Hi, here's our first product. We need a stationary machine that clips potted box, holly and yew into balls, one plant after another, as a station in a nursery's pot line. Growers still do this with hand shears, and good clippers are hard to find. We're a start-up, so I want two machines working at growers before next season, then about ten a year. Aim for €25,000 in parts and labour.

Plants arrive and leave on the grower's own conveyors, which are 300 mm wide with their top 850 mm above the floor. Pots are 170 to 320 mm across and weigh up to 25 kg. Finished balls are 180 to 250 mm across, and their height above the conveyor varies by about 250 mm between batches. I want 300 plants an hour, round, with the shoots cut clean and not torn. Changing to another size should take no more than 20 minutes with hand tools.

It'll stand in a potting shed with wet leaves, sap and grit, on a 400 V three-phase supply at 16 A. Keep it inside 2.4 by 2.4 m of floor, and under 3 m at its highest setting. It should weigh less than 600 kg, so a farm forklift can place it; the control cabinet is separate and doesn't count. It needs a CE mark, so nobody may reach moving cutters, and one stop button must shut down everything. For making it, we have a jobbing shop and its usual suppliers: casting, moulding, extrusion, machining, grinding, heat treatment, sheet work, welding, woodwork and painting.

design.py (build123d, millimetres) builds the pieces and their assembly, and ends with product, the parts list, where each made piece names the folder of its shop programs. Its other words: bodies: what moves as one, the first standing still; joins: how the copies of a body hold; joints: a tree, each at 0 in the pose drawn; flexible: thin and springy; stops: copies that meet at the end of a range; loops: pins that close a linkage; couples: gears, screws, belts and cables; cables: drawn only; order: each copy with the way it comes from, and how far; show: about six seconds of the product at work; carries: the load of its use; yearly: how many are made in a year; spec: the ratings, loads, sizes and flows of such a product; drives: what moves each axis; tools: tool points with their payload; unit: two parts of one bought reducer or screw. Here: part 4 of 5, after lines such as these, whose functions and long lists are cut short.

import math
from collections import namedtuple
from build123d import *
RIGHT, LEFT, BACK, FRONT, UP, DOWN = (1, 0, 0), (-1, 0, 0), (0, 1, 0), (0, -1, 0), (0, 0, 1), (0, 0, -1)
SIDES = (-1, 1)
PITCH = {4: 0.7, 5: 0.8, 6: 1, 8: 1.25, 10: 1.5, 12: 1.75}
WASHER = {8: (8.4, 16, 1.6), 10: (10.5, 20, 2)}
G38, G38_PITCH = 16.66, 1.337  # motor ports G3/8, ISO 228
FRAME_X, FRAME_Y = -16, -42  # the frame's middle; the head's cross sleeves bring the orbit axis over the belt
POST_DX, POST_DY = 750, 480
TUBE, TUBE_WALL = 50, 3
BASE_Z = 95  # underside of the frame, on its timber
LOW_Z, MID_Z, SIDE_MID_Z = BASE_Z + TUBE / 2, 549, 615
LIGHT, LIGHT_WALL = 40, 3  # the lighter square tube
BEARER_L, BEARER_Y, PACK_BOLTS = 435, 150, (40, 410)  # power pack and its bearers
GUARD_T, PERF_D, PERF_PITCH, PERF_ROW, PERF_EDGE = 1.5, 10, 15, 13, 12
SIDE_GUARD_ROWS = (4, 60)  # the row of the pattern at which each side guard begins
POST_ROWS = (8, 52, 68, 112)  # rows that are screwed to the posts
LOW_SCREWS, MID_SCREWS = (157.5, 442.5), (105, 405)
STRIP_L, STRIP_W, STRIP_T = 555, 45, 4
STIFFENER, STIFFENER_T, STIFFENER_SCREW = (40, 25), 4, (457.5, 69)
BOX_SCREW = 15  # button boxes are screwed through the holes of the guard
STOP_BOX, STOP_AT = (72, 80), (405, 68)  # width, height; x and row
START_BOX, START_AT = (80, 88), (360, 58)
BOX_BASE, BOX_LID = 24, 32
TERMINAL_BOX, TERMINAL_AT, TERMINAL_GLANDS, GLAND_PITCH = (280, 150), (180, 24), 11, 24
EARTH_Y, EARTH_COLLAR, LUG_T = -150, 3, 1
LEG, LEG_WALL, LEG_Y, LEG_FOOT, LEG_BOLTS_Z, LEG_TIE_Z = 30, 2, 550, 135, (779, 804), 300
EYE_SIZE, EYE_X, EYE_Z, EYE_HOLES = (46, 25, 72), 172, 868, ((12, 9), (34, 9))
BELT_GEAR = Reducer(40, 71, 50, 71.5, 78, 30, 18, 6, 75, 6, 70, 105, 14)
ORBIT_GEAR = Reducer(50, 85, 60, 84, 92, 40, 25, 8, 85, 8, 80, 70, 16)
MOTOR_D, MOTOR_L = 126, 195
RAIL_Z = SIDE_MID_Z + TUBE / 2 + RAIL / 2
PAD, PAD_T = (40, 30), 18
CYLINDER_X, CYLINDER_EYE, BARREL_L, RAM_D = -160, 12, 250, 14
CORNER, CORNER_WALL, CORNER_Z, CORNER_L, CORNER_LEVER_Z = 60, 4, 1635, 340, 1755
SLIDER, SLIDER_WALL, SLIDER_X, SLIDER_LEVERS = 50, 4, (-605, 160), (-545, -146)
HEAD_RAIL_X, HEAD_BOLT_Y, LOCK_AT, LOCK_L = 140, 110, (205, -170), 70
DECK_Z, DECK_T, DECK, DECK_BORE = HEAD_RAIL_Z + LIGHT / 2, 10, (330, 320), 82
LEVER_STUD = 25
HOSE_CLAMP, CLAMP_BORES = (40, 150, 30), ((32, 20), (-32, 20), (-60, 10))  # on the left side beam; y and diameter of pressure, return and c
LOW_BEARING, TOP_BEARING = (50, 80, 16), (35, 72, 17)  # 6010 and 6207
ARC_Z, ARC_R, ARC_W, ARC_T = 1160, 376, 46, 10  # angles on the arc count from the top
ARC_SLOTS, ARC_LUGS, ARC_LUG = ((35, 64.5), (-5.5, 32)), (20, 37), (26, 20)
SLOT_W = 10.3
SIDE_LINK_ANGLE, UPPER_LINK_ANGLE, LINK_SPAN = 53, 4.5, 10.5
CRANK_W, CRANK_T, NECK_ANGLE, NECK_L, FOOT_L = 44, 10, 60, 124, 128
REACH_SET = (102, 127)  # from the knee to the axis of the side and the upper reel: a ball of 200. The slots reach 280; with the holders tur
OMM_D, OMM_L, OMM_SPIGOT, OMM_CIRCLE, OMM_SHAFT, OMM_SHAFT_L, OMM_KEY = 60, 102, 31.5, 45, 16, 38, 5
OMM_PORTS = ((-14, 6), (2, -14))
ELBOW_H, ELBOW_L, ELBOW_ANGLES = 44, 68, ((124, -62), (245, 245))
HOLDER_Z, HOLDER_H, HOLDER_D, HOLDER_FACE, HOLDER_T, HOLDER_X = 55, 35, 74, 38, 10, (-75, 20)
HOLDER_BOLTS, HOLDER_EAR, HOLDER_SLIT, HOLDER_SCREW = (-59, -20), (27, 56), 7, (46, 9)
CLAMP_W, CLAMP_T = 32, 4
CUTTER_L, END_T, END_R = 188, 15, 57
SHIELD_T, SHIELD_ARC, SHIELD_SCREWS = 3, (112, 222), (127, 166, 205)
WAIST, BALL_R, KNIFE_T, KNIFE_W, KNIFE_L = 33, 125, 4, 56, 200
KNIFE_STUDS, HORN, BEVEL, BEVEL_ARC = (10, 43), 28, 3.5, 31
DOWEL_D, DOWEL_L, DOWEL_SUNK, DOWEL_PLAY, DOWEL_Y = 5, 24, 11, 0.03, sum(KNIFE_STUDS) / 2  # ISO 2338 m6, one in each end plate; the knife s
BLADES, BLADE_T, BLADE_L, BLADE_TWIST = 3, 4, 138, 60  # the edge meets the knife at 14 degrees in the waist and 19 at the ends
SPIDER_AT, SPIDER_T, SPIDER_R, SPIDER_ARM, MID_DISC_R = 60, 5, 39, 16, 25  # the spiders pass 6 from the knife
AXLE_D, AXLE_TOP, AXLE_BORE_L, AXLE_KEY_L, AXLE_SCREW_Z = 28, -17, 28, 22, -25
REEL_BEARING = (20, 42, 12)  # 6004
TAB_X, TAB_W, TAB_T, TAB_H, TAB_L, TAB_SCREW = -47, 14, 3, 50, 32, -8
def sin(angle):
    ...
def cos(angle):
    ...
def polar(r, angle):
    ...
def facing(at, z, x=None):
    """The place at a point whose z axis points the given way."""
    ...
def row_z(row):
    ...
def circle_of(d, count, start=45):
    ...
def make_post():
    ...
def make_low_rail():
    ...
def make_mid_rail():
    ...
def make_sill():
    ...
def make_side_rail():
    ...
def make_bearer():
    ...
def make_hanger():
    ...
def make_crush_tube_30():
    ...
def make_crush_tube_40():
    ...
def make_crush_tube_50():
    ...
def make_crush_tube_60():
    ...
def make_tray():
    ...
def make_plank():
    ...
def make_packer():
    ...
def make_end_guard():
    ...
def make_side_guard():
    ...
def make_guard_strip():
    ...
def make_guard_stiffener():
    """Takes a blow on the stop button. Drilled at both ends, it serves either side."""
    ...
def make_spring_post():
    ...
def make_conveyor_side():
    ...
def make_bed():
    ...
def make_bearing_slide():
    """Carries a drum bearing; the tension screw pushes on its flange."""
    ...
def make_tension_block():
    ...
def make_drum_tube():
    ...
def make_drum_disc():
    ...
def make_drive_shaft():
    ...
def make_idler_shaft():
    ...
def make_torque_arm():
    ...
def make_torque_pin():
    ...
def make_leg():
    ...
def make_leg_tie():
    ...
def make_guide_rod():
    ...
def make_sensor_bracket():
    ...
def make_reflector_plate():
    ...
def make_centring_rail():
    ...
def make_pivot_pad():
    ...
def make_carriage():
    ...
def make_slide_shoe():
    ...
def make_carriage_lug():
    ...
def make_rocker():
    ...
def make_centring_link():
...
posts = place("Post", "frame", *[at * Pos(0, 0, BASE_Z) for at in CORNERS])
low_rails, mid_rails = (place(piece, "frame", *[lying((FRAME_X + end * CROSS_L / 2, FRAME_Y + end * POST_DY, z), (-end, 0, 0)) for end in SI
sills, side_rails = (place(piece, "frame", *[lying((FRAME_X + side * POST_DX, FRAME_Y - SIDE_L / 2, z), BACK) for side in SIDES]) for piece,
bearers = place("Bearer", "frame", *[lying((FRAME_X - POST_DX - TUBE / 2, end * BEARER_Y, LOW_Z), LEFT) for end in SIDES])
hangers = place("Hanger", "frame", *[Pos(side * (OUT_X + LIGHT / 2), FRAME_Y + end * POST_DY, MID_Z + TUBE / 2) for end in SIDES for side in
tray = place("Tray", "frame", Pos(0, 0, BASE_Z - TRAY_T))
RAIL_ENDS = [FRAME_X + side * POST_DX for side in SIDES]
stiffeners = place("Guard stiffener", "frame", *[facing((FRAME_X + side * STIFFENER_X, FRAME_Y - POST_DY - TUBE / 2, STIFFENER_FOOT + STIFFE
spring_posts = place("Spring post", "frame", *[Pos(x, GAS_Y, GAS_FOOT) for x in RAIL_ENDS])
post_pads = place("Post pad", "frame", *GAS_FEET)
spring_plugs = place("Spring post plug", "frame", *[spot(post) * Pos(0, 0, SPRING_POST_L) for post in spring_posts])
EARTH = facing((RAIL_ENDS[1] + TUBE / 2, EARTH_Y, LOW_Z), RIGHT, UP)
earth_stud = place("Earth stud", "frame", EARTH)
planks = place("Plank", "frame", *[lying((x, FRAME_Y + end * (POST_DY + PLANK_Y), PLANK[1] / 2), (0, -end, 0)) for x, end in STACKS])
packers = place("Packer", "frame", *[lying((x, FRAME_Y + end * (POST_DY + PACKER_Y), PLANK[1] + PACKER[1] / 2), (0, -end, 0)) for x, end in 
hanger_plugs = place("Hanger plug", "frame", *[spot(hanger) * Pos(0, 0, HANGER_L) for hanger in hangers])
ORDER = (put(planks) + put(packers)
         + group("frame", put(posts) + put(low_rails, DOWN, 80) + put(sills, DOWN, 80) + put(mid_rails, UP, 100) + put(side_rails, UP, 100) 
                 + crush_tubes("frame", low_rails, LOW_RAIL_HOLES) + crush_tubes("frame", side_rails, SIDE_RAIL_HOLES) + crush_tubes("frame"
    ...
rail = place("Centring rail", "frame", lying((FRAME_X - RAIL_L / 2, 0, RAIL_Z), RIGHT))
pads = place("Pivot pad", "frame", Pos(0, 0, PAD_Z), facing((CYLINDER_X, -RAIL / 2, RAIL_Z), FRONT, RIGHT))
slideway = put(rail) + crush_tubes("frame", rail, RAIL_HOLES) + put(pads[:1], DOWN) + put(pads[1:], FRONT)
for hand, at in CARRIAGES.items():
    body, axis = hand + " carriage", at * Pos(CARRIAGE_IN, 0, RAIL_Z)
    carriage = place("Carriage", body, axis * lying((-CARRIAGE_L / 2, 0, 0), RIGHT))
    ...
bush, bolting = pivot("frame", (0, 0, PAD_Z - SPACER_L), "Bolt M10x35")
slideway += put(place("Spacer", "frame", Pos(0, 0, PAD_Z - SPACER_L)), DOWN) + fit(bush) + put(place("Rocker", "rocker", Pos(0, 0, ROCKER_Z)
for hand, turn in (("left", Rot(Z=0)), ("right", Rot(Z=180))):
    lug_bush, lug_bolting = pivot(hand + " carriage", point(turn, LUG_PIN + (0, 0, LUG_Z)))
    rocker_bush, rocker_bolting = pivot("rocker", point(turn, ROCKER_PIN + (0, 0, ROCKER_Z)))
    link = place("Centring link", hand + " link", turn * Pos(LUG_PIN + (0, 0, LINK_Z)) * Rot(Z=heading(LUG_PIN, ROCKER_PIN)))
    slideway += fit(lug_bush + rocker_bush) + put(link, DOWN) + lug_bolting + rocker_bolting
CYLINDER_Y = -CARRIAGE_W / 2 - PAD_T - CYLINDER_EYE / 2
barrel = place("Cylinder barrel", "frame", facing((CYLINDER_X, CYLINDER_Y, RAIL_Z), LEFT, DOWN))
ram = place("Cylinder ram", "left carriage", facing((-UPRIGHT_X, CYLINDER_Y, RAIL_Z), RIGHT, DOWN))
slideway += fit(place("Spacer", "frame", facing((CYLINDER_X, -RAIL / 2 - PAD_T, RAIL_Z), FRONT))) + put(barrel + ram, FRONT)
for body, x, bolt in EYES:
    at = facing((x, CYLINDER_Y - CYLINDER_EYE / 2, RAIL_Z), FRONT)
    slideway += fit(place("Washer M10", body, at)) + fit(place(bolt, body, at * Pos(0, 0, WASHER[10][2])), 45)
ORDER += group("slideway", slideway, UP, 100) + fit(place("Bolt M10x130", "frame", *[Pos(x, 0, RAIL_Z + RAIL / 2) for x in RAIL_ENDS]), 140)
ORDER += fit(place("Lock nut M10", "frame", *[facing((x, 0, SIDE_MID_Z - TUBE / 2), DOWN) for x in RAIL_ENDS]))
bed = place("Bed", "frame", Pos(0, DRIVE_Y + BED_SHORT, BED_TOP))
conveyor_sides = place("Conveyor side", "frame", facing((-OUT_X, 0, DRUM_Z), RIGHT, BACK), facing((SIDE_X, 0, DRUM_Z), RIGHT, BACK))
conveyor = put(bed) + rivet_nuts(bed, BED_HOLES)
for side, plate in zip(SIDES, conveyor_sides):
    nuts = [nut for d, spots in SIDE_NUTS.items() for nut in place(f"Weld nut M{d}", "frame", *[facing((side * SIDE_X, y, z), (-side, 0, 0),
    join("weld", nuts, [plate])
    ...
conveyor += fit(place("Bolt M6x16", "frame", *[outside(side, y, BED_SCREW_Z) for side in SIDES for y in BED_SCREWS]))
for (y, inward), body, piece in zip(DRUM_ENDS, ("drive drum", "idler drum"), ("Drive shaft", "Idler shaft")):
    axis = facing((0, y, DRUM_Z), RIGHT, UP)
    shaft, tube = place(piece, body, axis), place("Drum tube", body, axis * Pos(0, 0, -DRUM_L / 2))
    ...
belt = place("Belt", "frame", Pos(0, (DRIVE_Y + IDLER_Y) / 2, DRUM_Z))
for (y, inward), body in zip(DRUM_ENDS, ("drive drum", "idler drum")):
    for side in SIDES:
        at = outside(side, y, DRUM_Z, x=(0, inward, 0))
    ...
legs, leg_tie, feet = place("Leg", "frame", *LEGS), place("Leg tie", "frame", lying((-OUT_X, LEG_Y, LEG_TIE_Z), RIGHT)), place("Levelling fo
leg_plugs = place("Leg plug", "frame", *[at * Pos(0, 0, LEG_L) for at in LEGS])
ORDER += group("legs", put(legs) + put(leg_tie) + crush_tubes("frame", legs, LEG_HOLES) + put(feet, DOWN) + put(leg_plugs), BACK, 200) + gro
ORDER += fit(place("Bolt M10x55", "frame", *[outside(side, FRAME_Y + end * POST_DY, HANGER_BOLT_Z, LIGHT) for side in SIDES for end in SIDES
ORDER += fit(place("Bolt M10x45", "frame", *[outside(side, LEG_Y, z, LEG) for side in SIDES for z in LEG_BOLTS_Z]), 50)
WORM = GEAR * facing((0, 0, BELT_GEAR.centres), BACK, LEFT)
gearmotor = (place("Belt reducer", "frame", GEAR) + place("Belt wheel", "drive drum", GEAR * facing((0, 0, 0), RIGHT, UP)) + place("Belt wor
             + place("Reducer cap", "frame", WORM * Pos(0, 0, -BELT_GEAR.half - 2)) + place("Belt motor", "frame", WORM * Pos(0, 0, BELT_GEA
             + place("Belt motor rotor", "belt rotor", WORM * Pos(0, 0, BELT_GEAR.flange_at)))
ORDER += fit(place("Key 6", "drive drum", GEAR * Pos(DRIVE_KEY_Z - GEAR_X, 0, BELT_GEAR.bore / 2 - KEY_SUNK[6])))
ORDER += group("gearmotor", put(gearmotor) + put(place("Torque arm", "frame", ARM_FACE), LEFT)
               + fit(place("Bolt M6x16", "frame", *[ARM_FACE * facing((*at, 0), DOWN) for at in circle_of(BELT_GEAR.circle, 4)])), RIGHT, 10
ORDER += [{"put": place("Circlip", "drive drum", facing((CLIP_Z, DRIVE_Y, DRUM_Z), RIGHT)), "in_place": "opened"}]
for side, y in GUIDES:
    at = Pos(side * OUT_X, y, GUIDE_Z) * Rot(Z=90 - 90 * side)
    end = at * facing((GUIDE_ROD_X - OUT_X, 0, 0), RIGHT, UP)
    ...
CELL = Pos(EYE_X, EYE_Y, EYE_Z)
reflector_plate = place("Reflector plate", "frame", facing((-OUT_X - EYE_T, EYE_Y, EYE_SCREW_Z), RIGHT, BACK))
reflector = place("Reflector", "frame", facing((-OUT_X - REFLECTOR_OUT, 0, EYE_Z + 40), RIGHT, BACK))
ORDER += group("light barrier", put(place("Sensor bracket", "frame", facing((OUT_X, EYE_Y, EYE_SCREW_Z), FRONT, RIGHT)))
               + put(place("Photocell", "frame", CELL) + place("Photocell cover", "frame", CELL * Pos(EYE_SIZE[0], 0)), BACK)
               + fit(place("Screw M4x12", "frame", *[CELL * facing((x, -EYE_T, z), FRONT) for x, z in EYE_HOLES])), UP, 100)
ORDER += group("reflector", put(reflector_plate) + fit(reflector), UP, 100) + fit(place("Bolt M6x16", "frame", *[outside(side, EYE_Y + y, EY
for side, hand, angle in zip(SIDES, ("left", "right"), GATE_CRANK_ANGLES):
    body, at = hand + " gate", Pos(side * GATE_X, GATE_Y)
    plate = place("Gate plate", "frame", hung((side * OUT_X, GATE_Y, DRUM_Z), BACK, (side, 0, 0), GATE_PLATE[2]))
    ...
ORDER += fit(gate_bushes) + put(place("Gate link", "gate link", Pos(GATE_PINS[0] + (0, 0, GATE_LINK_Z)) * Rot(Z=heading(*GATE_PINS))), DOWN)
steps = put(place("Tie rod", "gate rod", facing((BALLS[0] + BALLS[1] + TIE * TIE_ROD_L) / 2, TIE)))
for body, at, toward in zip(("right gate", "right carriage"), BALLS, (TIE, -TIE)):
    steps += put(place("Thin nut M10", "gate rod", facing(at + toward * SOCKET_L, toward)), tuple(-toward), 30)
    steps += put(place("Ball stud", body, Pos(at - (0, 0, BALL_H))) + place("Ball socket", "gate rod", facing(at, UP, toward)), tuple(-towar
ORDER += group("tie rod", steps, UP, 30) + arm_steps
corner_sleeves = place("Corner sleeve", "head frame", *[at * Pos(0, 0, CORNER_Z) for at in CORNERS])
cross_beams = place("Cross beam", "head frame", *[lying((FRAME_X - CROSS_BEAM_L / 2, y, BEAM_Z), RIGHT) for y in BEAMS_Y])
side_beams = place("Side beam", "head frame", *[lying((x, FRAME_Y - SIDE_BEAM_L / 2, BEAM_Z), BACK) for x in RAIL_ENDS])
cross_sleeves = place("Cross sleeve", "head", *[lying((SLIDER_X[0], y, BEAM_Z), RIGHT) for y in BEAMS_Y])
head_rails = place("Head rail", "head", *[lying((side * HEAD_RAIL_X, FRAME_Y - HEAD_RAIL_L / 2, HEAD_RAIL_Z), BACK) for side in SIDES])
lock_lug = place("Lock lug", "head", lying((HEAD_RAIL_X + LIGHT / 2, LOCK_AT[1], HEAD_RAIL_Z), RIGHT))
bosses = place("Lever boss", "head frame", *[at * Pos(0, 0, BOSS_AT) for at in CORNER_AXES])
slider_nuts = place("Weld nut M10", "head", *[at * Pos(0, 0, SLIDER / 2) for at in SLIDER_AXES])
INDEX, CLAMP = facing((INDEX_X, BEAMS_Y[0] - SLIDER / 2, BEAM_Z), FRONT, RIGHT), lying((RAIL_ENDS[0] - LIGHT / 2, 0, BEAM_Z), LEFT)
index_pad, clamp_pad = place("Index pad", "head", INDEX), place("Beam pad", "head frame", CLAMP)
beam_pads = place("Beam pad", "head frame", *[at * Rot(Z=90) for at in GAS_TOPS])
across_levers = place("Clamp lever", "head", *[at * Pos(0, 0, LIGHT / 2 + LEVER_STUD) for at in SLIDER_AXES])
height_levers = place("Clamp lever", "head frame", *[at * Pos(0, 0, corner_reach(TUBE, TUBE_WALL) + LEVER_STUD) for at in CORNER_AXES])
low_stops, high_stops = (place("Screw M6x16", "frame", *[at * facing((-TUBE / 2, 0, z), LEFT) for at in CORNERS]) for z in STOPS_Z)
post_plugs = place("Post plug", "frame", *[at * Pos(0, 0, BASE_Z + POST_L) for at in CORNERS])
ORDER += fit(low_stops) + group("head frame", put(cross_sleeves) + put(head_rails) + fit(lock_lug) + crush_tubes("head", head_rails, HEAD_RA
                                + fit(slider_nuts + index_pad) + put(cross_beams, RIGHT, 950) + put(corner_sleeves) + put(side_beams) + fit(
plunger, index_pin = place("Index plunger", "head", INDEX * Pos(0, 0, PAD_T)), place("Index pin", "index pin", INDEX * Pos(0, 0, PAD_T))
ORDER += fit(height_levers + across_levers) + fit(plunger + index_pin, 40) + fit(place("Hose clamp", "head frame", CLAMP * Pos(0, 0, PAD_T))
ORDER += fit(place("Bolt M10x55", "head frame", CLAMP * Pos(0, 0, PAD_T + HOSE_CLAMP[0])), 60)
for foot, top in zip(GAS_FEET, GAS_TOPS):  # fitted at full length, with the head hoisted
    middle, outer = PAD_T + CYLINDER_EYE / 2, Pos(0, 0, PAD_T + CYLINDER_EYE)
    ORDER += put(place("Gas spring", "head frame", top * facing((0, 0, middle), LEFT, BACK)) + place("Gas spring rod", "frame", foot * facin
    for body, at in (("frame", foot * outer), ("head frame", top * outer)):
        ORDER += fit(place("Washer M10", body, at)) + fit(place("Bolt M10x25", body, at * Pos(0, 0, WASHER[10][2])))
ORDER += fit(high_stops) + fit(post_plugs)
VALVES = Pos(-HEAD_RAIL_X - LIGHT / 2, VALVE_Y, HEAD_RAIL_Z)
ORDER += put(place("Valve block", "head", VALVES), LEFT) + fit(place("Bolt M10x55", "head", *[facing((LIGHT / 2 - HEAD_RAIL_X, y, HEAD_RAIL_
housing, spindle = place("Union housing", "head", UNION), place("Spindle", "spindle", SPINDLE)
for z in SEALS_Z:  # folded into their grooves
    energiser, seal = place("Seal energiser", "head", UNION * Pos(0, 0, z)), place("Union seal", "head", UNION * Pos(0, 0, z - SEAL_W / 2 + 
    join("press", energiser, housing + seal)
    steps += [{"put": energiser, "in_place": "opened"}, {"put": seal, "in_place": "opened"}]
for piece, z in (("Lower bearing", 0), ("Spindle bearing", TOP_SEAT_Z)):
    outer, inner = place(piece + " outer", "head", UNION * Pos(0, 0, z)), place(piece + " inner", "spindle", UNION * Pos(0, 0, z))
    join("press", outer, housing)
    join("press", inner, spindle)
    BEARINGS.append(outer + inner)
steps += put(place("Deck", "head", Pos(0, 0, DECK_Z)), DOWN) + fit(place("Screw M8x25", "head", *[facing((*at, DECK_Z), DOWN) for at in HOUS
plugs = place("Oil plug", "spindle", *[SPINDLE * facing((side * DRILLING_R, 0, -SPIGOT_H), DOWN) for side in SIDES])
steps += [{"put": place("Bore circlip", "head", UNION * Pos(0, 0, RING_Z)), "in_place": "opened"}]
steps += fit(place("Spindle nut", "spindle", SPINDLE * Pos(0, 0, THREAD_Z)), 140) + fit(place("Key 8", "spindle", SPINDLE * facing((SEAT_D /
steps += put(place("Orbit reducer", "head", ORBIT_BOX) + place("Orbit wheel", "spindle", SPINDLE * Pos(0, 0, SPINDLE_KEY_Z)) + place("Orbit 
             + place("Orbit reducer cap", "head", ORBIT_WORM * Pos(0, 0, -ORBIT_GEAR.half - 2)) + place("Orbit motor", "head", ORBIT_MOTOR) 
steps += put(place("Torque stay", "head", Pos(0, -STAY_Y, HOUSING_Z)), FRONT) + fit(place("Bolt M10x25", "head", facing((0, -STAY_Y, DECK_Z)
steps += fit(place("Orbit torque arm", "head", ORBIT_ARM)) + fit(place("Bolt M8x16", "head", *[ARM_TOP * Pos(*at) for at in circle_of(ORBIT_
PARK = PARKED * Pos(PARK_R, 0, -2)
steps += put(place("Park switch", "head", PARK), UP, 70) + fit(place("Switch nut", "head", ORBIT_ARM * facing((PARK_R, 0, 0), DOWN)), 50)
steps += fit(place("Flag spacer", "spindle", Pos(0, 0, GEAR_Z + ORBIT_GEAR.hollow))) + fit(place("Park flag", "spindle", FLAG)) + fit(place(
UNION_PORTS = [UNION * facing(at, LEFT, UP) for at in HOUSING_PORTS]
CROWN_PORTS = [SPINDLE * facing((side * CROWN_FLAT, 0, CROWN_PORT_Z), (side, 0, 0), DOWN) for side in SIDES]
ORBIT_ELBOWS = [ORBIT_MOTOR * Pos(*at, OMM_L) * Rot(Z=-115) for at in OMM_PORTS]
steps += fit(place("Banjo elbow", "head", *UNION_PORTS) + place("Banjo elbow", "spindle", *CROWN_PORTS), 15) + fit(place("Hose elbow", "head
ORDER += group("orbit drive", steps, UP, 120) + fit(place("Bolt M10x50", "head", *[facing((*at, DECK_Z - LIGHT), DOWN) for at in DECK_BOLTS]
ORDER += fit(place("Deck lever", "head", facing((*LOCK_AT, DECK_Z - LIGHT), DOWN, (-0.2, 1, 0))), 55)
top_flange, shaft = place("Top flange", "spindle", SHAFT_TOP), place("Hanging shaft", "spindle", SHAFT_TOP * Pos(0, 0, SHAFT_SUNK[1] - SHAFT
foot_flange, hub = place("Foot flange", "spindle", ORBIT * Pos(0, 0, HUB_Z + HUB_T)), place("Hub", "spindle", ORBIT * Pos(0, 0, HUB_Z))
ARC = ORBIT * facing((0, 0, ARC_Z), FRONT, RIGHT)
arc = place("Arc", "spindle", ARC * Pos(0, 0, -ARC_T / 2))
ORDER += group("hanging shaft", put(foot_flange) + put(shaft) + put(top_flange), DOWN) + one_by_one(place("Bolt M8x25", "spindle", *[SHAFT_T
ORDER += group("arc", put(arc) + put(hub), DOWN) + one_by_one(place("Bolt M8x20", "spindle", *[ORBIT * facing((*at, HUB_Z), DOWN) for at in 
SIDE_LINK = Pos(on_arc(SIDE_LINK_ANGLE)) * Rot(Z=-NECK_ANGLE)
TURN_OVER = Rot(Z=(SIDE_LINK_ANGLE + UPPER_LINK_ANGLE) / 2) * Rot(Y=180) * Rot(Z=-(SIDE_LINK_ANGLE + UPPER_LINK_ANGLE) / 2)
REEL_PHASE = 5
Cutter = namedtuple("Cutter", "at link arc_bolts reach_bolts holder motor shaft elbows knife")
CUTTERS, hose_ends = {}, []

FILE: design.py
for name, link_at, reach, elbow_angles in zip(("side", "upper"), (ARC * SIDE_LINK, ARC * TURN_OVER * SIDE_LINK), REACH_SET, ELBOW_ANGLES):
    link, seats = place("Cranked link", name + " link", link_at), [link_at * Pos(at.X, at.Y, ARC_T / 2) for at in (Vector(), SECOND_BOLT)]
    arc_bolts = place("Bolt M10x25", name + " link", *[at * Pos(0, 0, WASHER[10][2]) for at in seats])
    ORDER += fit(link, 70, DOWN) + fit(place("Washer M10", name + " link", *seats)) + fit(arc_bolts)

    at = link_at * Pos(NECK_L, 0) * Rot(Z=NECK_ANGLE) * facing((reach, -HOLDER_Z, 0), BACK, RIGHT)
    body, reel, middle = name + " cutter", name + " reel", at * Pos(0, 0, -CUTTER_L / 2) * Rot(Z=REEL_PHASE)
    axle, disc = place("Reel axle", reel, at), place("Reel disc", reel, middle * Pos(0, 0, -SPIDER_T / 2))
    spiders = place("Reel spider", reel, *[middle * Rot(X=turn) * Pos(0, 0, SPIDER_AT - SPIDER_T / 2) for turn in (0, 180)])
    blades = place("Blade", reel, *[middle * Rot(Z=360 * k / BLADES) for k in range(BLADES)])
    wrap = place("Wrap washer", reel, at * Pos(0, 0, AXLE_FOOT + 1))
    join("weld", disc + spiders + wrap, axle)
    join("weld", blades, spiders + disc)
    motor, motor_shaft = place("Reel motor", body, at), place("Reel motor shaft", reel, at)
    motor_plate, end_plate = place("Motor end plate", body, at), place("Bearing end plate", body, at * Pos(0, 0, AXLE_FOOT))
    steps = put(motor + motor_shaft) + fit(motor_plate, 50, DOWN) + fit(place("Screw M6x25", body, *[at * facing((*hole, -END_T), DOWN) for hole in MOTOR_SCREWS]))
    screwed_on = [step | {"lead": 360 / twist(1), "at": point(middle)} for step in fit(spiders, 50)]  # along the blades' twist
    steps += group(reel, put(axle) + fit(disc, 100) + fit(blades, 40, RIGHT) + screwed_on + fit(wrap, 30, DOWN), way(at, DOWN), 40)
    seat = at * Pos(0, 0, AXLE_FOOT - REEL_BEARING[2])
    outer, inner = place("Reel bearing outer", body, seat), place("Reel bearing inner", reel, seat)
    join("press", outer, end_plate)
    join("press", inner, axle)
    steps += group(name + " bearing end", put(end_plate) + fit(outer + inner), way(at, DOWN), 30)
    # The knife's dowels set the two end plates, and with them the reel, before the guard and the axle's set screw are tightened
    dowels = place("Knife dowel", body, *[at * facing((SEAT_X - DOWEL_SUNK, DOWEL_Y, z), RIGHT) for z in END_MIDDLES])
    for dowel, plate in zip(dowels, motor_plate + end_plate):
        join("press", [dowel], [plate])
    studs = [at * facing((SEAT_X, y, z), RIGHT) for y in KNIFE_STUDS for z in END_MIDDLES]
    knife = place("Knife", body, at * Pos(0, 0, -CUTTER_L / 2))
    steps += fit(dowels, 20) + fit(place("Stud M6x35", body, *[stud * Pos(0, 0, 35 - STUD_DEPTH + 2) for stud in studs]), 20) + fit(place("Knife spring", body, *studs)) + fit(knife, 40, RIGHT)
    steps += fit(place("Lock nut M6", body, *[stud * Pos(0, 0, TAB_FACE + KNIFE_T - SEAT_X) for stud in studs]), 20)
    steps += fit(place("Reel guard", body, at), 40, polar(1, sum(SHIELD_ARC) / 2)) + fit(place("Screw M5x12", body, *[at * facing(bore.at, -bore.along) for bore in SHIELD_HOLES]), 20)
    steps += fit(place("Set screw M6x6", reel, at * facing((-AXLE_D / 2, 0, AXLE_SCREW_Z), LEFT)), 60)
    holder = place("Motor holder", body, at * Pos(0, 0, HOLDER_Z))
    join("clamp", holder, motor)
    steps += put(place("Setting tab", body, at * Pos(TAB_X, HOLDER_T - HOLDER_FACE) * Rot(Z=90)), way(at)) + fit(place("Screw M5x12", body, at * Pos(TAB_X, TAB_SCREW, TAB_T)))
    steps += fit(holder, 80) + fit(place("Screw M6x25", body, *[at * facing((HOLDER_EAR[0] / 2, HOLDER_SCREW[0], HOLDER_Z + up * HOLDER_SCREW[1]), RIGHT) for up in SIDES]))
    elbows = [at * Pos(*hole, OMM_L) * Rot(Z=angle) for hole, angle in zip(OMM_PORTS, elbow_angles)]
    hose_ends += place("Hose elbow", body, *elbows)
    face = at * facing((0, -HOLDER_FACE - CRANK_T, HOLDER_Z), FRONT, RIGHT)
    reach_bolts = place("Bolt M10x25", body, *[face * Pos(x, 0, CLAMP_T + WASHER[10][2]) for x in HOLDER_BOLTS])
    ORDER += group(body, steps, way(at, BACK), 600) + fit(place("Clamp plate", body, face)) + fit(place("Washer M10", body, *[face * Pos(x, 0, CLAMP_T) for x in HOLDER_BOLTS])) + fit(reach_bolts)
    CUTTERS[name] = Cutter(at, link[0], arc_bolts, reach_bolts, holder[0], motor[0], motor_shaft[0], elbows, knife[0])
ORDER += fit(hose_ends[::-1], 15)


# Guards, buttons and supply
def guard_screws(at, out, holes, thick=GUARD_T):
    """Flange screws through a guard, at (x from its origin, height above the floor)."""
    face = Plane(at)
    rise = (GUARD_T if face.z_dir.dot(Vector(out)) < 0 else 0)
    return fit(place("Flange screw", "frame", *[facing(face.origin + face.x_dir * x + Vector(0, 0, z - face.origin.Z) + Vector(out) * (thick - rise), out) for x, z in holes]))


def on_guard(at, out, x, row):
    """The outer face of a guard at a hole of its pattern, with y up."""
    face = Plane(at)
    rise = (0 if face.z_dir.dot(Vector(out)) < 0 else GUARD_T)
    return lying(face.origin + face.x_dir * x + Vector(0, 0, row_z(row) - face.origin.Z) + Vector(out) * rise, out)


def screwed_from_behind(at, span):
    return fit(place("Flange screw", "frame", *[at * facing((side * span, 0, -GUARD_T), DOWN) for side in SIDES]))


GLANDS = {}
for end in SIDES:
    for side in SIDES:
        out, inward, foot = (0, end, 0), (-side, 0, 0), Vector(FRAME_X + side * POST_DX, FRAME_Y + end * (POST_DY + TUBE / 2), BASE_Z)
        at = hung(foot, inward, out, GUARD_T)
        steps = put(place("End guard", "frame", at))
        if (side, end) == (-1, -1):
            for box, size, (x, row), button in (("Stop", STOP_BOX, STOP_AT, (0, 0)), ("Start", START_BOX, START_AT, START_BUTTON)):
                back = on_guard(at, out, x, row)
                GLANDS[box] = back * facing((0, size[1] / 2, BOX_BASE / 2), BACK, RIGHT)
                steps += fit(place(box + " box base", "frame", back) + place(box + " box lid", "frame", back * Pos(0, 0, BOX_BASE)) + place(box + " button", "frame", back * Pos(*button, BOX_BASE + BOX_LID)))
                steps += screwed_from_behind(back, BOX_SCREW)
            steps += fit(place("Cable gland", "frame", *GLANDS.values()), 12)
        ORDER += group(f"end guard {len(PLACES['End guard'])}", steps, out, 30) if len(steps) > 1 else put(steps[0]["put"], out, 30)
        ORDER += guard_screws(at, out, [(0, row_z(row)) for row in POST_ROWS[:3]] + [(x, LOW_Z) for x in LOW_SCREWS])
        if end < 0:
            x, z = STIFFENER_SCREW[0], row_z(STIFFENER_SCREW[1])
            ORDER += guard_screws(at, out, [(x, z)])
            ORDER += [{"put": place("Lock nut M6", "frame", facing((foot.X - side * x, foot.Y + STIFFENER_T, z), BACK, UP)), "path": [[0, 20, 0], [0, 0, 150]]}]
            ORDER += put(place("Guard strip", "frame", hung(foot + (0, -GUARD_T, MID_Z - BASE_Z), inward, out, STRIP_T)), out, 30)
        ORDER += guard_screws(at, out, [(x, MID_Z) for x in MID_SCREWS], GUARD_T + STRIP_T * (end < 0))
for side in SIDES:
    for first, rows in zip(SIDE_GUARD_ROWS, (POST_ROWS[:2], POST_ROWS[2:])):
        out = (side, 0, 0)
        at = hung((FRAME_X + side * (POST_DX + TUBE / 2), FRAME_Y - POST_DY, BASE_Z + first * PERF_ROW), BACK, out, GUARD_T)
        guard = place("Side guard", "frame", at)
        if (side, first) == (1, SIDE_GUARD_ROWS[0]):
            TERMINALS = on_guard(at, out, *TERMINAL_AT)
            ORDER += group("terminals", put(guard) + fit(place("Terminal box", "frame", TERMINALS)) + screwed_from_behind(TERMINALS, 4 * BOX_SCREW), out, 30)
        else:
            ORDER += put(guard, out, 30)
        ORDER += guard_screws(at, out, [(x, row_z(row)) for x in (0, 2 * POST_DY) for row in rows])
PACK = Pos(FRAME_X - POST_DX - TUBE / 2 - sum(PACK_BOLTS) / 2, 0, BASE_Z + TUBE)
PACK_FEET = [(FRAME_X - POST_DX - TUBE / 2 - x, end * BEARER_Y) for x in PACK_BOLTS for end in SIDES]
ORDER += put(place("Power pack", "frame", PACK), UP, 100) + fit(place("Bolt M10x70", "frame", *[Pos(*at, BASE_Z + TUBE + PACK_FOOT) for at in PACK_FEET]), 75)
ORDER += fit(place("Lock nut M10", "frame", *[facing((*at, BASE_Z), DOWN) for at in PACK_FEET]))
LUG = EARTH * Pos(0, 0, EARTH_COLLAR)
ORDER += fit(place("Ring lug", "frame", LUG)) + fit(place("Lock nut M6", "frame", LUG * Pos(0, 0, LUG_T)))


def copies(name, piece):
    return [at * piece for at in PLACES[name]]


if __name__ == "__main__":
    assembly = Compound(children=[
        *copies("Post", make_post()),  # Post
        *copies("Low rail", make_low_rail()),  # Low rail
        *copies("Mid rail", make_mid_rail()),  # Mid rail
        *copies("Sill", make_sill()),  # Sill
        *copies("Side rail", make_side_rail()),  # Side rail
        *copies("Bearer", make_bearer()),  # Bearer
        *copies("Hanger", make_hanger()),  # Hanger
        *copies("Crush tube 30", make_crush_tube_30()),  # Crush tube 30
        *copies("Crush tube 40", make_crush_tube_40()),  # Crush tube 40
        *copies("Crush tube 50", make_crush_tube_50()),  # Crush tube 50
        *copies("Crush tube 60", make_crush_tube_60()),  # Crush tube 60
        *copies("Tray", make_tray()),  # Tray
        *copies("Plank", make_plank()),  # Plank
        *copies("Packer", make_packer()),  # Packer
        *copies("End guard", make_end_guard()),  # End guard
        *copies("Side guard", make_side_guard()),  # Side guard
        *copies("Guard strip", make_guard_strip()),  # Guard strip
        *copies("Guard stiffener", make_guard_stiffener()),  # Guard stiffener
        *copies("Spring post", make_spring_post()),  # Spring post
        *copies("Conveyor side", make_conveyor_side()),  # Conveyor side
        *copies("Bed", make_bed()),  # Bed
        *copies("Bearing slide", make_bearing_slide()),  # Bearing slide
        *copies("Tension block", make_tension_block()),  # Tension block
        *copies("Drum tube", make_drum_tube()),  # Drum tube
        *copies("Drum disc", make_drum_disc()),  # Drum disc
        *copies("Drive shaft", make_drive_shaft()),  # Drive shaft
        *copies("Idler shaft", make_idler_shaft()),  # Idler shaft
        *copies("Torque arm", make_torque_arm()),  # Torque arm
        *copies("Torque pin", make_torque_pin()),  # Torque pin
        *copies("Leg", make_leg()),  # Leg
        *copies("Leg tie", make_leg_tie()),  # Leg tie
        *copies("Guide rod", make_guide_rod()),  # Guide rod
        *copies("Sensor bracket", make_sensor_bracket()),  # Sensor bracket
        *copies("Reflector plate", make_reflector_plate()),  # Reflector plate
        *copies("Centring rail", make_centring_rail()),  # Centring rail
        *copies("Pivot pad", make_pivot_pad()),  # Pivot pad
        *copies("Carriage", make_carriage()),  # Carriage
        *copies("Slide shoe", make_slide_shoe()),  # Slide shoe
        *copies("Carriage lug", make_carriage_lug()),  # Carriage lug
        *copies("Rocker", make_rocker()),  # Rocker
        *copies("Centring link", make_centring_link()),  # Centring link
        *copies("Pivot bush", make_pivot_bush()),  # Pivot bush
        *copies("Spacer", make_spacer()),  # Spacer
        *copies("Stem", make_stem()),  # Stem
        *copies("Stem cap", make_stem_cap()),  # Stem cap
        *copies("Upright", make_upright()),  # Upright
        *copies("Upright cap", make_upright_cap()),  # Upright cap
        *copies("Arm tube", make_arm_tube()),  # Arm tube
        *copies("Arm bar", make_arm_bar()),  # Arm bar
        *copies("Prong", make_prong()),  # Prong
        *copies("Prong pad", make_prong_pad()),  # Prong pad
        *copies("Gate plate", make_gate_plate()),  # Gate plate
        *copies("Gate arm", make_gate_arm()),  # Gate arm
        *copies("Gate sleeve", make_gate_sleeve()),  # Gate sleeve
        *copies("Left gate post", make_left_gate_post()),  # Left gate post
        *copies("Right gate post", make_right_gate_post()),  # Right gate post
        *copies("Collar", make_collar()),  # Collar
        *copies("Gate lever", make_gate_lever()),  # Gate lever
        *copies("Gate crank", make_gate_crank()),  # Gate crank
        *copies("Gate link", make_gate_link()),  # Gate link
        *copies("Anchor arm", make_anchor_arm()),  # Anchor arm
        *copies("Anchor post", make_anchor_post()),  # Anchor post
        *copies("Anchor cap", make_anchor_cap()),  # Anchor cap
        *copies("Corner sleeve", make_corner_sleeve()),  # Corner sleeve
        *copies("Lever boss", make_lever_boss()),  # Lever boss
        *copies("Cross beam", make_cross_beam()),  # Cross beam
        *copies("Side beam", make_side_beam()),  # Side beam
        *copies("Cross sleeve", make_cross_sleeve()),  # Cross sleeve
        *copies("Index pad", make_index_pad()),  # Index pad
        *copies("Head rail", make_head_rail()),  # Head rail
        *copies("Lock lug", make_lock_lug()),  # Lock lug
        *copies("Head crush tube", make_crush_tube_40()),  # Head crush tube
        *copies("Post pad", make_pivot_pad()),  # Post pad
        *copies("Beam pad", make_pivot_pad()),  # Beam pad
        *copies("Deck", make_deck()),  # Deck
        *copies("Union housing", make_union_housing()),  # Union housing
        *copies("Spindle", make_spindle()),  # Spindle
        *copies("Orbit torque arm", make_orbit_torque_arm()),  # Orbit torque arm
        *copies("Torque stay", make_torque_stay()),  # Torque stay
        *copies("Flag spacer", make_flag_spacer()),  # Flag spacer
        *copies("Park flag", make_park_flag()),  # Park flag
        *copies("Top flange", make_top_flange()),  # Top flange
        *copies("Hanging shaft", make_hanging_shaft()),  # Hanging shaft
        *copies("Foot flange", make_foot_flange()),  # Foot flange
        *copies("Hub", make_hub()),  # Hub
        *copies("Arc", make_arc()),  # Arc
        *copies("Cranked link", make_cranked_link()),  # Cranked link
        *copies("Clamp plate", make_clamp_plate()),  # Clamp plate
        *copies("Motor holder", make_motor_holder()),  # Motor holder
        *copies("Motor end plate", make_motor_end_plate()),  # Motor end plate
        *copies("Bearing end plate", make_bearing_end_plate()),  # Bearing end plate
        *copies("Reel guard", make_reel_guard()),  # Reel guard
        *copies("Knife", make_knife()),  # Knife
        *copies("Blade", make_blade()),  # Blade
        *copies("Reel spider", make_reel_spider()),  # Reel spider
        *copies("Reel disc", make_reel_disc()),  # Reel disc
        *copies("Reel axle", make_reel_axle()),  # Reel axle
        *copies("Wrap washer", make_wrap_washer()),  # Wrap washer
        *copies("Setting tab", make_setting_tab()),  # Setting tab
        *copies("Bolt M6x16", hex_bolt(6, 16)),  # Bolt M6x16
        *copies("Bolt M8x16", hex_bolt(8, 16)),  # Bolt M8x16
        *copies("Bolt M8x20", hex_bolt(8, 20)),  # Bolt M8x20
        *copies("Bolt M8x25", hex_bolt(8, 25)),  # Bolt M8x25
        *copies("Bolt M8x45", hex_bolt(8, 45)),  # Bolt M8x45
        *copies("Bolt M10x20", hex_bolt(10, 20)),  # Bolt M10x20
        *copies("Bolt M10x25", hex_bolt(10, 25)),  # Bolt M10x25
        *copies("Bolt M10x35", hex_bolt(10, 35)),  # Bolt M10x35
        *copies("Bolt M10x45", hex_bolt(10, 45)),  # Bolt M10x45
        *copies("Bolt M10x50", hex_bolt(10, 50)),  # Bolt M10x50
        *copies("Bolt M10x55", hex_bolt(10, 55)),  # Bolt M10x55
        *copies("Bolt M10x70", hex_bolt(10, 70)),  # Bolt M10x70
        *copies("Bolt M10x130", hex_bolt(10, 130)),  # Bolt M10x130
        *copies("Screw M4x12", cap_screw(4, 12)),  # Screw M4x12
        *copies("Screw M5x12", cap_screw(5, 12)),  # Screw M5x12
        *copies("Screw M6x16", cap_screw(6, 16)),  # Screw M6x16
        *copies("Screw M6x25", cap_screw(6, 25)),  # Screw M6x25
        *copies("Screw M8x25", cap_screw(8, 25)),  # Screw M8x25
        *copies("Screw M8x90", cap_screw(8, 90)),  # Screw M8x90
        *copies("Sunk screw M5x25", make_sunk_screw()),  # Sunk screw M5x25
        *copies("Set screw M6x6", set_screw(6, 6)),  # Set screw M6x6
        *copies("Set screw M8x8", set_screw(8, 8)),  # Set screw M8x8
        *copies("Stud M6x35", set_screw(6, 35)),  # Stud M6x35
        *copies("Knife dowel", plain_pin(DOWEL_D, DOWEL_L)),  # Knife dowel
        *copies("Lock nut M10", lock_nut(10)),  # Lock nut M10
        *copies("Nut M10", nut(10)),  # Nut M10
        *copies("Thin nut M10", nut(10, 5)),  # Thin nut M10
        *copies("Switch nut", nut(12, 6)),  # Switch nut
        *copies("Lock nut M6", lock_nut(6)),  # Lock nut M6
        *copies("Lock nut M8", lock_nut(8)),  # Lock nut M8
        *copies("Washer M8", plain_ring(*WASHER[8])),  # Washer M8
        *copies("Washer M10", plain_ring(*WASHER[10])),  # Washer M10
        *copies("Tie rod", make_tie_rod()),  # Tie rod
        *copies("Union seal", make_union_seal()),  # Union seal
        *copies("Seal energiser", make_seal_energiser()),  # Seal energiser
        *copies("Reel bearing outer", bearing_outer(REEL_BEARING)),  # Reel bearing outer
        *copies("Reel bearing inner", bearing_inner(REEL_BEARING)),  # Reel bearing inner
        *copies("Spindle bearing outer", bearing_outer(TOP_BEARING)),  # Spindle bearing outer
        *copies("Spindle bearing inner", bearing_inner(TOP_BEARING)),  # Spindle bearing inner
        *copies("Lower bearing outer", bearing_outer(LOW_BEARING)),  # Lower bearing outer
        *copies("Lower bearing inner", bearing_inner(LOW_BEARING)),  # Lower bearing inner
        *copies("Weld nut M8", weld_nut(8)),  # Weld nut M8
        *copies("Weld nut M10", weld_nut(10)),  # Weld nut M10
        *copies("Weld stud M10x25", plain_pin(10, 25)),  # Weld stud M10x25
        *copies("Flange screw", make_flange_screw()),  # Flange screw
        *copies("Rivet nut", make_rivet_nut()),  # Rivet nut
        *copies("Earth stud", make_earth_stud()),  # Earth stud
        *copies("Ring lug", make_ring_lug()),  # Ring lug
        *copies("Spring post plug", tube_plug(LIGHT, LIGHT_WALL)),  # Spring post plug
        *copies("Hanger plug", tube_plug(LIGHT, LIGHT_WALL)),  # Hanger plug
        *copies("Leg plug", tube_plug(LEG, LEG_WALL)),  # Leg plug
        *copies("Gas spring", make_gas_spring()),  # Gas spring
        *copies("Gas spring rod", make_gas_spring_rod()),  # Gas spring rod

        *copies("Coach screw", make_coach_screw()),  # Coach screw
        *copies("Circlip", make_circlip()),  # Circlip
        *copies("Bore circlip", make_bore_circlip()),  # Bore circlip
        *copies("Key 6", key(6)),  # Key 6
        *copies("Key 8", key(8)),  # Key 8
        *copies("Spindle nut", make_spindle_nut()),  # Spindle nut
        *copies("Oil plug", set_screw(PLUG, PLUG_L)),  # Oil plug
        *copies("Knife spring", plain_ring(6.2, 12.5, TAB_FACE - SEAT_X)),  # Knife spring
        *copies("Post plug", tube_plug(TUBE, TUBE_WALL)),  # Post plug
        *copies("Levelling foot", make_levelling_foot()),  # Levelling foot
        *copies("Clamp lever", clamp_lever(LEVER_STUD)),  # Clamp lever
        *copies("Deck lever", clamp_lever(LIGHT + DECK_T)),  # Deck lever
        *copies("Index plunger", make_index_plunger()),  # Index plunger
        *copies("Index pin", make_index_pin()),  # Index pin
        *copies("Height screw", make_height_screw()),  # Height screw
        *copies("Belt", make_belt()),  # Belt
        *copies("Flange bearing", make_flange_bearing()),  # Flange bearing
        *copies("Bearing insert", make_bearing_insert()),  # Bearing insert
        *copies("Belt reducer", reducer_housing(BELT_GEAR)),  # Belt reducer
        *copies("Belt wheel", reducer_wheel(BELT_GEAR)),  # Belt wheel
        *copies("Belt worm", reducer_worm(BELT_GEAR)),  # Belt worm
        *copies("Reducer cap", make_reducer_cap()),  # Reducer cap
        *copies("Belt motor", make_belt_motor()),  # Belt motor
        *copies("Belt motor rotor", make_belt_motor_rotor()),  # Belt motor rotor
        *copies("Guide bracket", make_guide_bracket()),  # Guide bracket
        *copies("Rail clamp", make_rail_clamp()),  # Rail clamp
        *copies("Photocell", make_photocell()),  # Photocell
        *copies("Photocell cover", make_photocell_cover()),  # Photocell cover
        *copies("Reflector", make_reflector()),  # Reflector
        *copies("Cylinder barrel", make_cylinder_barrel()),  # Cylinder barrel
        *copies("Cylinder ram", make_cylinder_ram()),  # Cylinder ram
        *copies("Gate bush", make_gate_bush()),  # Gate bush
        *copies("Grease nipple", make_grease_nipple()),  # Grease nipple
        *copies("Ball stud", make_ball_stud()),  # Ball stud
        *copies("Ball socket", make_ball_socket()),  # Ball socket
        *copies("Orbit reducer", reducer_housing(ORBIT_GEAR)),  # Orbit reducer
        *copies("Orbit wheel", reducer_wheel(ORBIT_GEAR)),  # Orbit wheel
        *copies("Orbit worm", reducer_worm(ORBIT_GEAR)),  # Orbit worm
        *copies("Orbit reducer cap", make_reducer_cap()),  # Orbit reducer cap
        *copies("Orbit motor", make_oil_motor()),  # Orbit motor
        *copies("Orbit motor shaft", make_oil_motor_shaft()),  # Orbit motor shaft
        *copies("Reel motor", make_oil_motor()),  # Reel motor
        *copies("Reel motor shaft", make_oil_motor_shaft()),  # Reel motor shaft
        *copies("Hose elbow", make_hose_elbow()),  # Hose elbow
        *copies("Banjo elbow", make_banjo_elbow()),  # Banjo elbow
        *copies("Hose clamp", make_hose_clamp()),  # Hose clamp
        *copies("Valve block", make_valve_block()),  # Valve block
        *copies("Power pack", make_power_pack()),  # Power pack
        *copies("Park switch", make_park_switch()),  # Park switch
        *copies("Stop box base", box_base(STOP_BOX)),  # Stop box base
        *copies("Stop box lid", box_lid(STOP_BOX, (0, 0))),  # Stop box lid
        *copies("Stop button", make_stop_button()),  # Stop button
        *copies("Start box base", box_base(START_BOX)),  # Start box base
        *copies("Start box lid", box_lid(START_BOX, START_BUTTON, START_LABEL)),  # Start box lid
        *copies("Start button", make_start_button()),  # Start button
        *copies("Cable gland", make_cable_gland()),  # Cable gland
        *copies("Terminal box", make_terminal_box()),  # Terminal box
    ])


# ---- Product
STEEL, ALUMINIUM = "mild steel S235", "aluminium 6061-T6"
GREY, GUARD_GREY, GREEN, RED, BROWN, DARK = "#c6c8c0 paint", "#d5d4c8 paint", "#1f7f58 paint", "#d5332b paint", "#5d4842 paint", "#303337 paint"
ZINC, BLACK, DARK_PLASTIC = "zinc steel", "black plastic", "#45484d plastic"
BELT_DRIVE = "worm gearbox size 40, 25:1, with three-phase motor 400 V 0.37 kW 1400 r/min and thermal protector"
ORBIT_DRIVE = "worm gearbox size 50, 30:1, with hydraulic orbital motor 8 cm3"
REEL_MOTOR = "hydraulic orbital motor 8 cm3, 100 bar drop, 140 bar inlet, 1950 r/min, with high-pressure shaft seal"
CYLINDER = "hydraulic cylinder 25/14 x 160 with two end switches"
GAS_SPRING = "low-progression gas spring 10/40, stroke 350, 490 N extended and 530 N compressed, with eyes"
PLUNGER = "sprung indexing plunger M16x1.5, pin 8, with position switch 24 V"
PHOTOCELL, BALL_JOINT = "retro-reflective photocell 24 V", "DIN 71802 angle ball joint M10"
STOP_STATION, START_STATION = "emergency stop station, two NC contacts 24 V", "push button station, one NO contact 24 V"


def thread(male, d, start, end, pitch=None):
    return {"male": male, "d": d, "pitch": pitch or PITCH[d], "from": list(start), "to": list(end)}


def side_threads(g):
    return [thread(False, g.screw, (side * g.width / 2, *at), (side * (g.width / 2 - 14), *at)) for side in SIDES for at in circle_of(g.circle, 4)]


PORT_THREADS = [thread(False, G38, (*at, OMM_L), (*at, OMM_L - OMM_PORT_DEPTH), G38_PITCH) for at in OMM_PORTS]
STUD_THREADS = [thread(False, 6, (SEAT_X, y, -END_T / 2), (SEAT_X - STUD_DEPTH, y, -END_T / 2)) for y in KNIFE_STUDS]
BOX_THREADS = [thread(False, 6, (side * BOX_SCREW, 0, 0), (side * BOX_SCREW, 0, 17)) for side in SIDES]


def joint(name, kind, on, moves, at, axis, **more):
    return {"name": name, "type": kind, "on": on, "moves": moves, "at": list(at), "axis": list(axis), **more}


SIDE, UPPER = CUTTERS["side"], CUTTERS["upper"]
ACROSS = (RAIL_ENDS[0] + CORNER / 2 - SLIDER_X[0], RAIL_ENDS[1] - LIGHT - HEAD_RAIL_X - LOCK_L)  # the head is slid aside to change the cutters
SLOT_PLAY = (SLOT_W - 10) / 2
ARC_PLAY = math.degrees(SLOT_PLAY / ARC_R)
ARC_RANGES = {"side": (ARC_SLOTS[0][0] - SIDE_LINK_ANGLE + LINK_SPAN - ARC_PLAY, ARC_SLOTS[0][1] - SIDE_LINK_ANGLE + ARC_PLAY),
              "upper": (ARC_SLOTS[1][0] - UPPER_LINK_ANGLE - ARC_PLAY, ARC_SLOTS[1][1] - UPPER_LINK_ANGLE - LINK_SPAN + ARC_PLAY)}
REACH_RANGES = {name: (-HOLDER_BOLTS[0] - reach - SLOT_PLAY, FOOT_L - HOLDER_BOLTS[1] - reach + SLOT_PLAY) for name, reach in zip(CUTTERS, REACH_SET)}
# One cutter is set fully in only while the other stands back
STAND_BACK = {"side": {"upper reach": -60, "upper arc": -9}, "upper": {"side reach": -40, "side arc": 10}}
SETTINGS, SETTING_STOPS = [], []
for name, cutter in CUTTERS.items():
    SETTINGS += [joint(name + " arc", "hinge", "spindle", name + " link", point(ARC), way(ARC), range=ARC_RANGES[name], holds_by=[cutter.link, arc[0]], after=STAND_BACK[name]),
                 joint(name + " reach", "slide", name + " link", name + " cutter", point(cutter.at, (0, -HOLDER_FACE, HOLDER_Z)), way(cutter.at, RIGHT), range=REACH_RANGES[name],
                       holds_by=[cutter.holder, cutter.link], after=STAND_BACK[name]),
                 joint(name + " reel", "hinge", name + " cutter", name + " reel", point(cutter.at), way(cutter.at))]
    SETTING_STOPS += [{"joint": name + " reach", "at": at, "between": [bolt, cutter.link]} for at, bolt in zip(REACH_RANGES[name], cutter.reach_bolts)]
    SETTING_STOPS += [{"joint": name + " arc", "at": at, "between": [bolt, arc[0]]} for at, bolt in zip(ARC_RANGES[name], cutter.arc_bolts[::-1 if name == "side" else 1])]


def line(d, finish, start, *stations):
    """A hose or cable: the first and last stations give their direction, and the others take it from their neighbours unless they give one too."""
    stations = [start, *stations]
    spots = [Vector(station[1]) for station in stations]
    through = []
    for k, (body, at, *given) in enumerate(stations):
        toward = Vector(given[0]) if given else (spots[k + 1] - spots[k]).normalized() + (spots[k] - spots[k - 1]).normalized()
        through.append([body, [round(v, 1) for v in at], [round(v, 3) for v in toward.normalized()]])
    return {"d": d, "finish": finish, "through": through}


def on(body, *spots):
    return [(body, at) for at in spots]


def fitting(body, at, leaving, z=ELBOW_H, reach=ELBOW_L):
    """The hose's end, inside a ferrule."""
    return body, point(at, (reach - 26, 0, z)), way(at, RIGHT if leaving else LEFT)


def banjo(body, at, leaving):
    return fitting(body, at, leaving, BANJO_OUT, BANJO_L)


def valve_port(k):
    return "head", point(VALVES, (-45, (-55, -20, 20, 55)[k], 50)), UP


def terminal(k):
    return "frame", point(TERMINALS, (GLANDS_X[k], -TERMINAL_BOX[1] / 2, 45)), UP


def to_terminal(k):
    """The last bend of a cable: from under the sill, up into its gland."""
    x, y, _ = terminal(k)[1]
    return [("frame", (x - 150, y, 60), RIGHT), ("frame", (x - 60, y, 60), RIGHT), ("frame", (x, y, 120), UP), terminal(k)]


HOSE, CORD, LEAD = "#26272a rubber", "#b9bcbe plastic", "#55585b plastic"
PACK_X, PACK_TOP = PACK.position.X + 95, BASE_Z + TUBE + PACK_TANK[2] + 60


def clamped(k, toward):
    """Straight through its bore in the hose clamp."""
    return [("head frame", point(CLAMP, (-CLAMP_BORES[k][0], z * toward[2], PAD_T + HOSE_CLAMP[0] / 2)), toward) for z in (-60, 60)]


def socket(k):
    return "head", point(VALVES, (JUNCTION_SOCKETS[k], JUNCTION_Y, JUNCTION_Z))


def sensor_socket(k):
    return "head", point(VALVES, (JUNCTION_SOCKETS[1::2][k], JUNCTION_Y - 25, 0)), BACK


# Oil: 20 l/min at up to 140 bar go from the pack to the valve block. Its priority flow control gives the orbit 2.7 to 5 (10 to 19 r/min).
# A second, pressure-compensated one passes 15 through the union and both reel motors in series (1,875 r/min at most), and spills the rest to the tank.
# The reels take 2 x 45 bar, and valves, union and hoses 25. The clamp cylinder has its own valve on the pack, and takes 3 l/min while the orbit stands.
# Below the hose clamp, the loops beside the tank give 450 or more for the lift of 285. Above it, each line has 1,350 or more for the 1,150 to the head at the far end of its travel.
HOSES = [
    line(17, HOSE, banjo("spindle", CROWN_PORTS[1], True), ("spindle", (65, 22, 1860), DOWN), *on("spindle", (82, 18, 1760), (102, -5, 1617), (96, -45, 1510), (52, -110, 1420), (-15, -150, 1378)), fitting("side cutter", SIDE.elbows[1], False)),
    line(17, HOSE, fitting("side cutter", SIDE.elbows[0], True), *on("side cutter", (-243, 30, 1385), (-232, 95, 1425), (-165, 100, 1435)), fitting("upper cutter", UPPER.elbows[1], False)),
    line(17, HOSE, fitting("upper cutter", UPPER.elbows[0], True), *on("spindle", (-92, 88, 1450), (-45, 95, 1530), (-28, 75, 1630), (-42, 25, 1770)), ("spindle", (-65, -22, 1865), UP), banjo("spindle", CROWN_PORTS[0], False)),
    line(20, HOSE, ("frame", (PACK_X, -115, PACK_TOP), UP), ("frame", (-900, -20, 760), BACK), ("frame", (-868, 80, 650), DOWN), ("frame", (-850, 180, 545), BACK), ("frame", (-840, 280, 650), UP), ("frame", (-830, 170, 1300)),
         *clamped(0, UP), *on("head frame", (-790, 40, 2280)), *on("head", (-670, 55, 2290), (-595, 60, 2090), (-563, 60, 1950), (-541, 60, 1846), (-480, 70, 1747), (-371, 100, 1696), (-263, 140, 1719), (-208, 168, 1811)),
         ("head", point(VALVES, P_PORT), UP)),
    line(20, HOSE, ("head", point(VALVES, T_PORT), LEFT), *on("head", (-370, 125, 1905), (-455, 120, 1833), (-490, 100, 1738), (-450, 45, 1672), (-372, 5, 1700), (-287, -25, 1826), (-265, -70, 1970), (-350, -60, 2130)),
         *on("head frame", (-720, -35, 2200)), *clamped(1, DOWN), ("frame", (-828, -300, 1300)), ("frame", (-840, -540, 640), DOWN), ("frame", (-860, -445, 540), BACK), ("frame", (-885, -350, 640), UP),
         ("frame", (-905, -258, 750), BACK), ("frame", (PACK_X, -165, PACK_TOP), DOWN)),
    line(17, HOSE, valve_port(0), *on("head", (-195, 10, 2090), (-135, -12, 2140)), banjo("head", UNION_PORTS[0], False)),
    line(17, HOSE, valve_port(1), *on("head", (-195, 52, 2110), (-135, 28, 2160)), banjo("head", UNION_PORTS[1], False)),
    line(17, HOSE, valve_port(2), *on("head", (-190, 150, 2130), (-110, 215, 2180)), fitting("head", ORBIT_ELBOWS[0], False)),
    line(17, HOSE, valve_port(3), *on("head", (-195, 180, 2100), (-110, 240, 2150)), fitting("head", ORBIT_ELBOWS[1], False)),
    *[line(13, HOSE, ("frame", (PACK_X + 35, y, PACK_TOP - 30), RIGHT), *on("frame", (-822, y + 8, 440), (-818, y + 45, 250), (-812, y + 50, 110)), ("frame", (-750, y + 50, 60), RIGHT), *on("frame", (x - 60, -62, 200)), ("frame", (x, CYLINDER_Y, RAIL_Z - 36), UP))
      for y, x in ((-135, CYLINDER_X - 34), (-105, CYLINDER_X - BARREL_L + 14))],
]
# Electrics. The control cabinet stands by itself and plugs into the terminal box; it holds the isolator, 16 A fuses and a type B residual current breaker.
# 400 V 3~: motor breaker 11 A and contactor -> power pack, 5.5 kW (4G2.5); inverter 0.55 kW -> belt motor, 1.1 A (4G1.5 screened). Each motor has its earth core, and the frame a 6 mm2 wire to its own stud.
# 230 V: breaker 2 A -> the oil cooler's fan, 0.5 A (3G1), through the pack's thermostat, which closes at 45 C.
# 24 V DC 10 A, fused, from the cabinet's supply: PLC outputs -> reel, orbit and bypass solenoids on the head, and the clamp solenoid on the power pack, 1.2 A each; controls and sensors take 1 A, so 5.8 A in all.
# One cable (12 x 0.75) reaches the junction box on the valve block, where the three coils, the park switch and the index switch plug in.
# PLC inputs, park switch, index switch, the cylinder's two end switches, the clamp's pressure switch, start button. Orbit and reels run only with the index pin home.
# The pressure switch, in the cylinder's closing line on the pack, reports a pot of any size gripped; the inner end switch reports Vs that have shut on nothing. It shares the clamp solenoid's cable (4 x 0.5).
# No driven axis carries weight, and the shut valves hold, so there are no brakes or encoders.
# The stop button's two contacts go to the safety relay, which drops the pump contactor, the inverter's safe torque off and all solenoids.
# Cables and hoses are tied to the frame along their way, and the cylinder's switches have moulded-on leads; neither ties nor sleeves are drawn
MOTOR_BOX = point(WORM, (-33, -MOTOR_D / 2 - 16, BELT_GEAR.flange_at + 85))
SPARE_COIL = [(570 + (70 + 3.5 * k) * cos(180 + 60 * k), -612 + 2 * k, 345 + (190 + 2 * k) * sin(180 + 60 * k)) for k in range(26)]  # hangs on the near right guard
CABLES = [
    line(10, CORD, ("frame", MOTOR_BOX, RIGHT), *on("frame", (370, -900, 700), (440, -690, 540), *SPARE_COIL, (555, -570, 70), (600, -490, 55)), *to_terminal(0)),
    line(8, CORD, ("frame", point(GLANDS["Stop"]), UP), *on("frame", (-352, -548, 1078), (-325, -505, 1060), (-295, -490, 900), (-268, -480, 720), (-225, -455, 600), (-120, -450, 505), (200, -465, 480), (480, -460, 200)), *to_terminal(1)),
    line(8, CORD, ("frame", point(GLANDS["Start"]), UP), *on("frame", (-412, -561, 1000), (-405, -552, 1062), (-380, -505, 1062), (-320, -478, 900), (-280, -468, 715), (-232, -443, 595), (-120, -438, 497), (200, -450, 465), (480, -435, 190)), *to_terminal(2)),
    line(6, LEAD, ("frame", point(CELL, (EYE_SIZE[0] + 26, EYE_SIZE[1] / 2, 8)), RIGHT), *on("frame", (275, -8, 850), (262, -52, 790), (290, -110, 715), (365, -180, 635), (395, -205, 500), (440, -240, 330), (520, -330, 170)), *to_terminal(3)),
    line(6, CORD, ("frame", (CYLINDER_X - 64, CYLINDER_Y, RAIL_Z - 25), DOWN), *on("frame", (-215, -75, 520), (-100, -130, 330), (300, -310, 170)), *to_terminal(4)),
    line(6, CORD, ("frame", (CYLINDER_X - 212, CYLINDER_Y, RAIL_Z - 25), DOWN), *on("frame", (-340, -85, 500), (-120, -140, 300), (300, -290, 155)), *to_terminal(5)),
    line(10, CORD, ("frame", point(PACK, (-110, 25, PACK_TANK[2] + 140)), FRONT), *on("frame", (-1135, -200, 600), (-1100, -300, 400), (-950, -310, 100)), ("frame", (-750, -310, 55), RIGHT), ("frame", (300, -310, 55), RIGHT), *to_terminal(6)),
    line(6, CORD, ("frame", point(PACK, (60, -110, PACK_TANK[2] + 40)), LEFT), *on("frame", (-1006, -120, 545), (-1046, -215, 565), (-1055, -275, 490), (-1020, -285, 300), (-930, -290, 110)), ("frame", (-750, -290, 55), RIGHT), ("frame", (300, -285, 55), RIGHT), *to_terminal(7)),
    line(10, LEAD, (*socket(3), DOWN), ("head", (-215, -32, 1812), LEFT), ("head", (-256, -46, 1858), UP), *on("head", (-240, -36, 1985), (-295, -5, 1995), (-335, 15, 1890), (-400, 15, 1863), (-490, 5, 1895), (-560, -15, 1960), (-620, -60, 2150)),
         *on("head frame", (-730, -75, 2290), (-812, -64, 2200)), *clamped(2, DOWN), ("frame", (-806, -130, 1300)), ("frame", (-806, -200, 760), DOWN), ("frame", (-806, -250, 700), FRONT), ("frame", (-806, -300, 760), UP),
         ("frame", (-806, -345, 1000), FRONT), ("frame", (-806, -390, 900), DOWN), *on("frame", (-810, -330, 400), (-830, -275, 160)), ("frame", (-750, -270, 55), RIGHT), ("frame", (300, -260, 55), RIGHT), *to_terminal(8)),
    line(8, CORD, ("frame", point(PACK, (0, PACK_TANK[1] / 2 + 100, PACK_TANK[2] / 2 + 15)), BACK), *on("frame", (-990, 390, 280), (-900, 300, 90)), ("frame", (-750, 230, 55), RIGHT), ("frame", (200, 200, 55), RIGHT),
         ("frame", (450, -20, 55), FRONT), *to_terminal(9)),
    line(4.5, "#8fb52c plastic", ("frame", point(LUG, (14, 0, 3.2)), UP), ("frame", (785, -185, 230)), terminal(10)),
    *[line(5, LEAD, ("head", point(VALVES, (PLUG_AT[0], y, PLUG_AT[1])), DOWN), ("head", point(VALVES, ((PLUG_AT[0] + JUNCTION_SOCKETS[k]) / 2, (y + JUNCTION_Y) / 2, PLUG_AT[1] - 22 - 13 * k))), (*socket(k), UP))
      for k, y in enumerate(COILS_Y)],
    line(5, LEAD, ("head", point(PARK, (0, 0, -58)), DOWN), *on("head", (-25, -92, 2150), (-130, -105, 2060), (-178, -105, 1980)), sensor_socket(1)),
    line(5, LEAD, ("head", point(INDEX, (18, 0, PAD_T + 22)), RIGHT), *on("head", (-270, -575, 1975), (-215, -520, 1995), (-180, -420, 1950), (-180, -250, 1943), (-200, -130, 1943)), sensor_socket(0)),
]

product = {
    "name": "Shrub ball clipping line",
    "yearly": 10,
    "pieces": {
        "Post": {"folder": "post", "material": STEEL, "finish": GREY},
        "Low rail": {"folder": "low_rail", "material": STEEL, "finish": GREY},
        "Mid rail": {"folder": "mid_rail", "material": STEEL, "finish": GREY},
        "Sill": {"folder": "sill", "material": STEEL, "finish": GREY},
        "Side rail": {"folder": "side_rail", "material": STEEL, "finish": GREY},
        "Bearer": {"folder": "bearer", "material": STEEL, "finish": GREY},
        "Hanger": {"folder": "hanger", "material": STEEL, "finish": GREY},
        "Crush tube 30": {"folder": "crush_tube_30", "material": STEEL, "finish": GREY},
        "Crush tube 40": {"folder": "crush_tube_40", "material": STEEL, "finish": GREY},
        "Crush tube 50": {"folder": "crush_tube_50", "material": STEEL, "finish": GREY},
        "Crush tube 60": {"folder": "crush_tube_60", "material": STEEL, "finish": DARK},
        "Tray": {"folder": "tray", "material": STEEL, "finish": GREY},
        "Plank": {"folder": "plank", "material": "pine", "finish": "#5d564c paint"},
        "Packer": {"folder": "packer", "material": "pine", "finish": "#5d564c paint"},
        "End guard": {"folder": "end_guard", "material": "steel DC01", "finish": GUARD_GREY},
        "Side guard": {"folder": "side_guard", "material": "steel DC01", "finish": GUARD_GREY},
        "Guard strip": {"folder": "guard_strip", "material": STEEL, "finish": GREY},
        "Guard stiffener": {"folder": "guard_stiffener", "material": STEEL, "finish": GREY},
        "Spring post": {"folder": "spring_post", "material": STEEL, "finish": GREY},
        "Conveyor side": {"folder": "conveyor_side", "material": STEEL, "finish": GREY},
        "Bed": {"folder": "bed", "material": "galvanised steel DX51D", "finish": ZINC},
        "Bearing slide": {"folder": "bearing_slide", "material": STEEL, "finish": GREY},
        "Tension block": {"folder": "tension_block", "material": ALUMINIUM, "finish": "aluminium"},
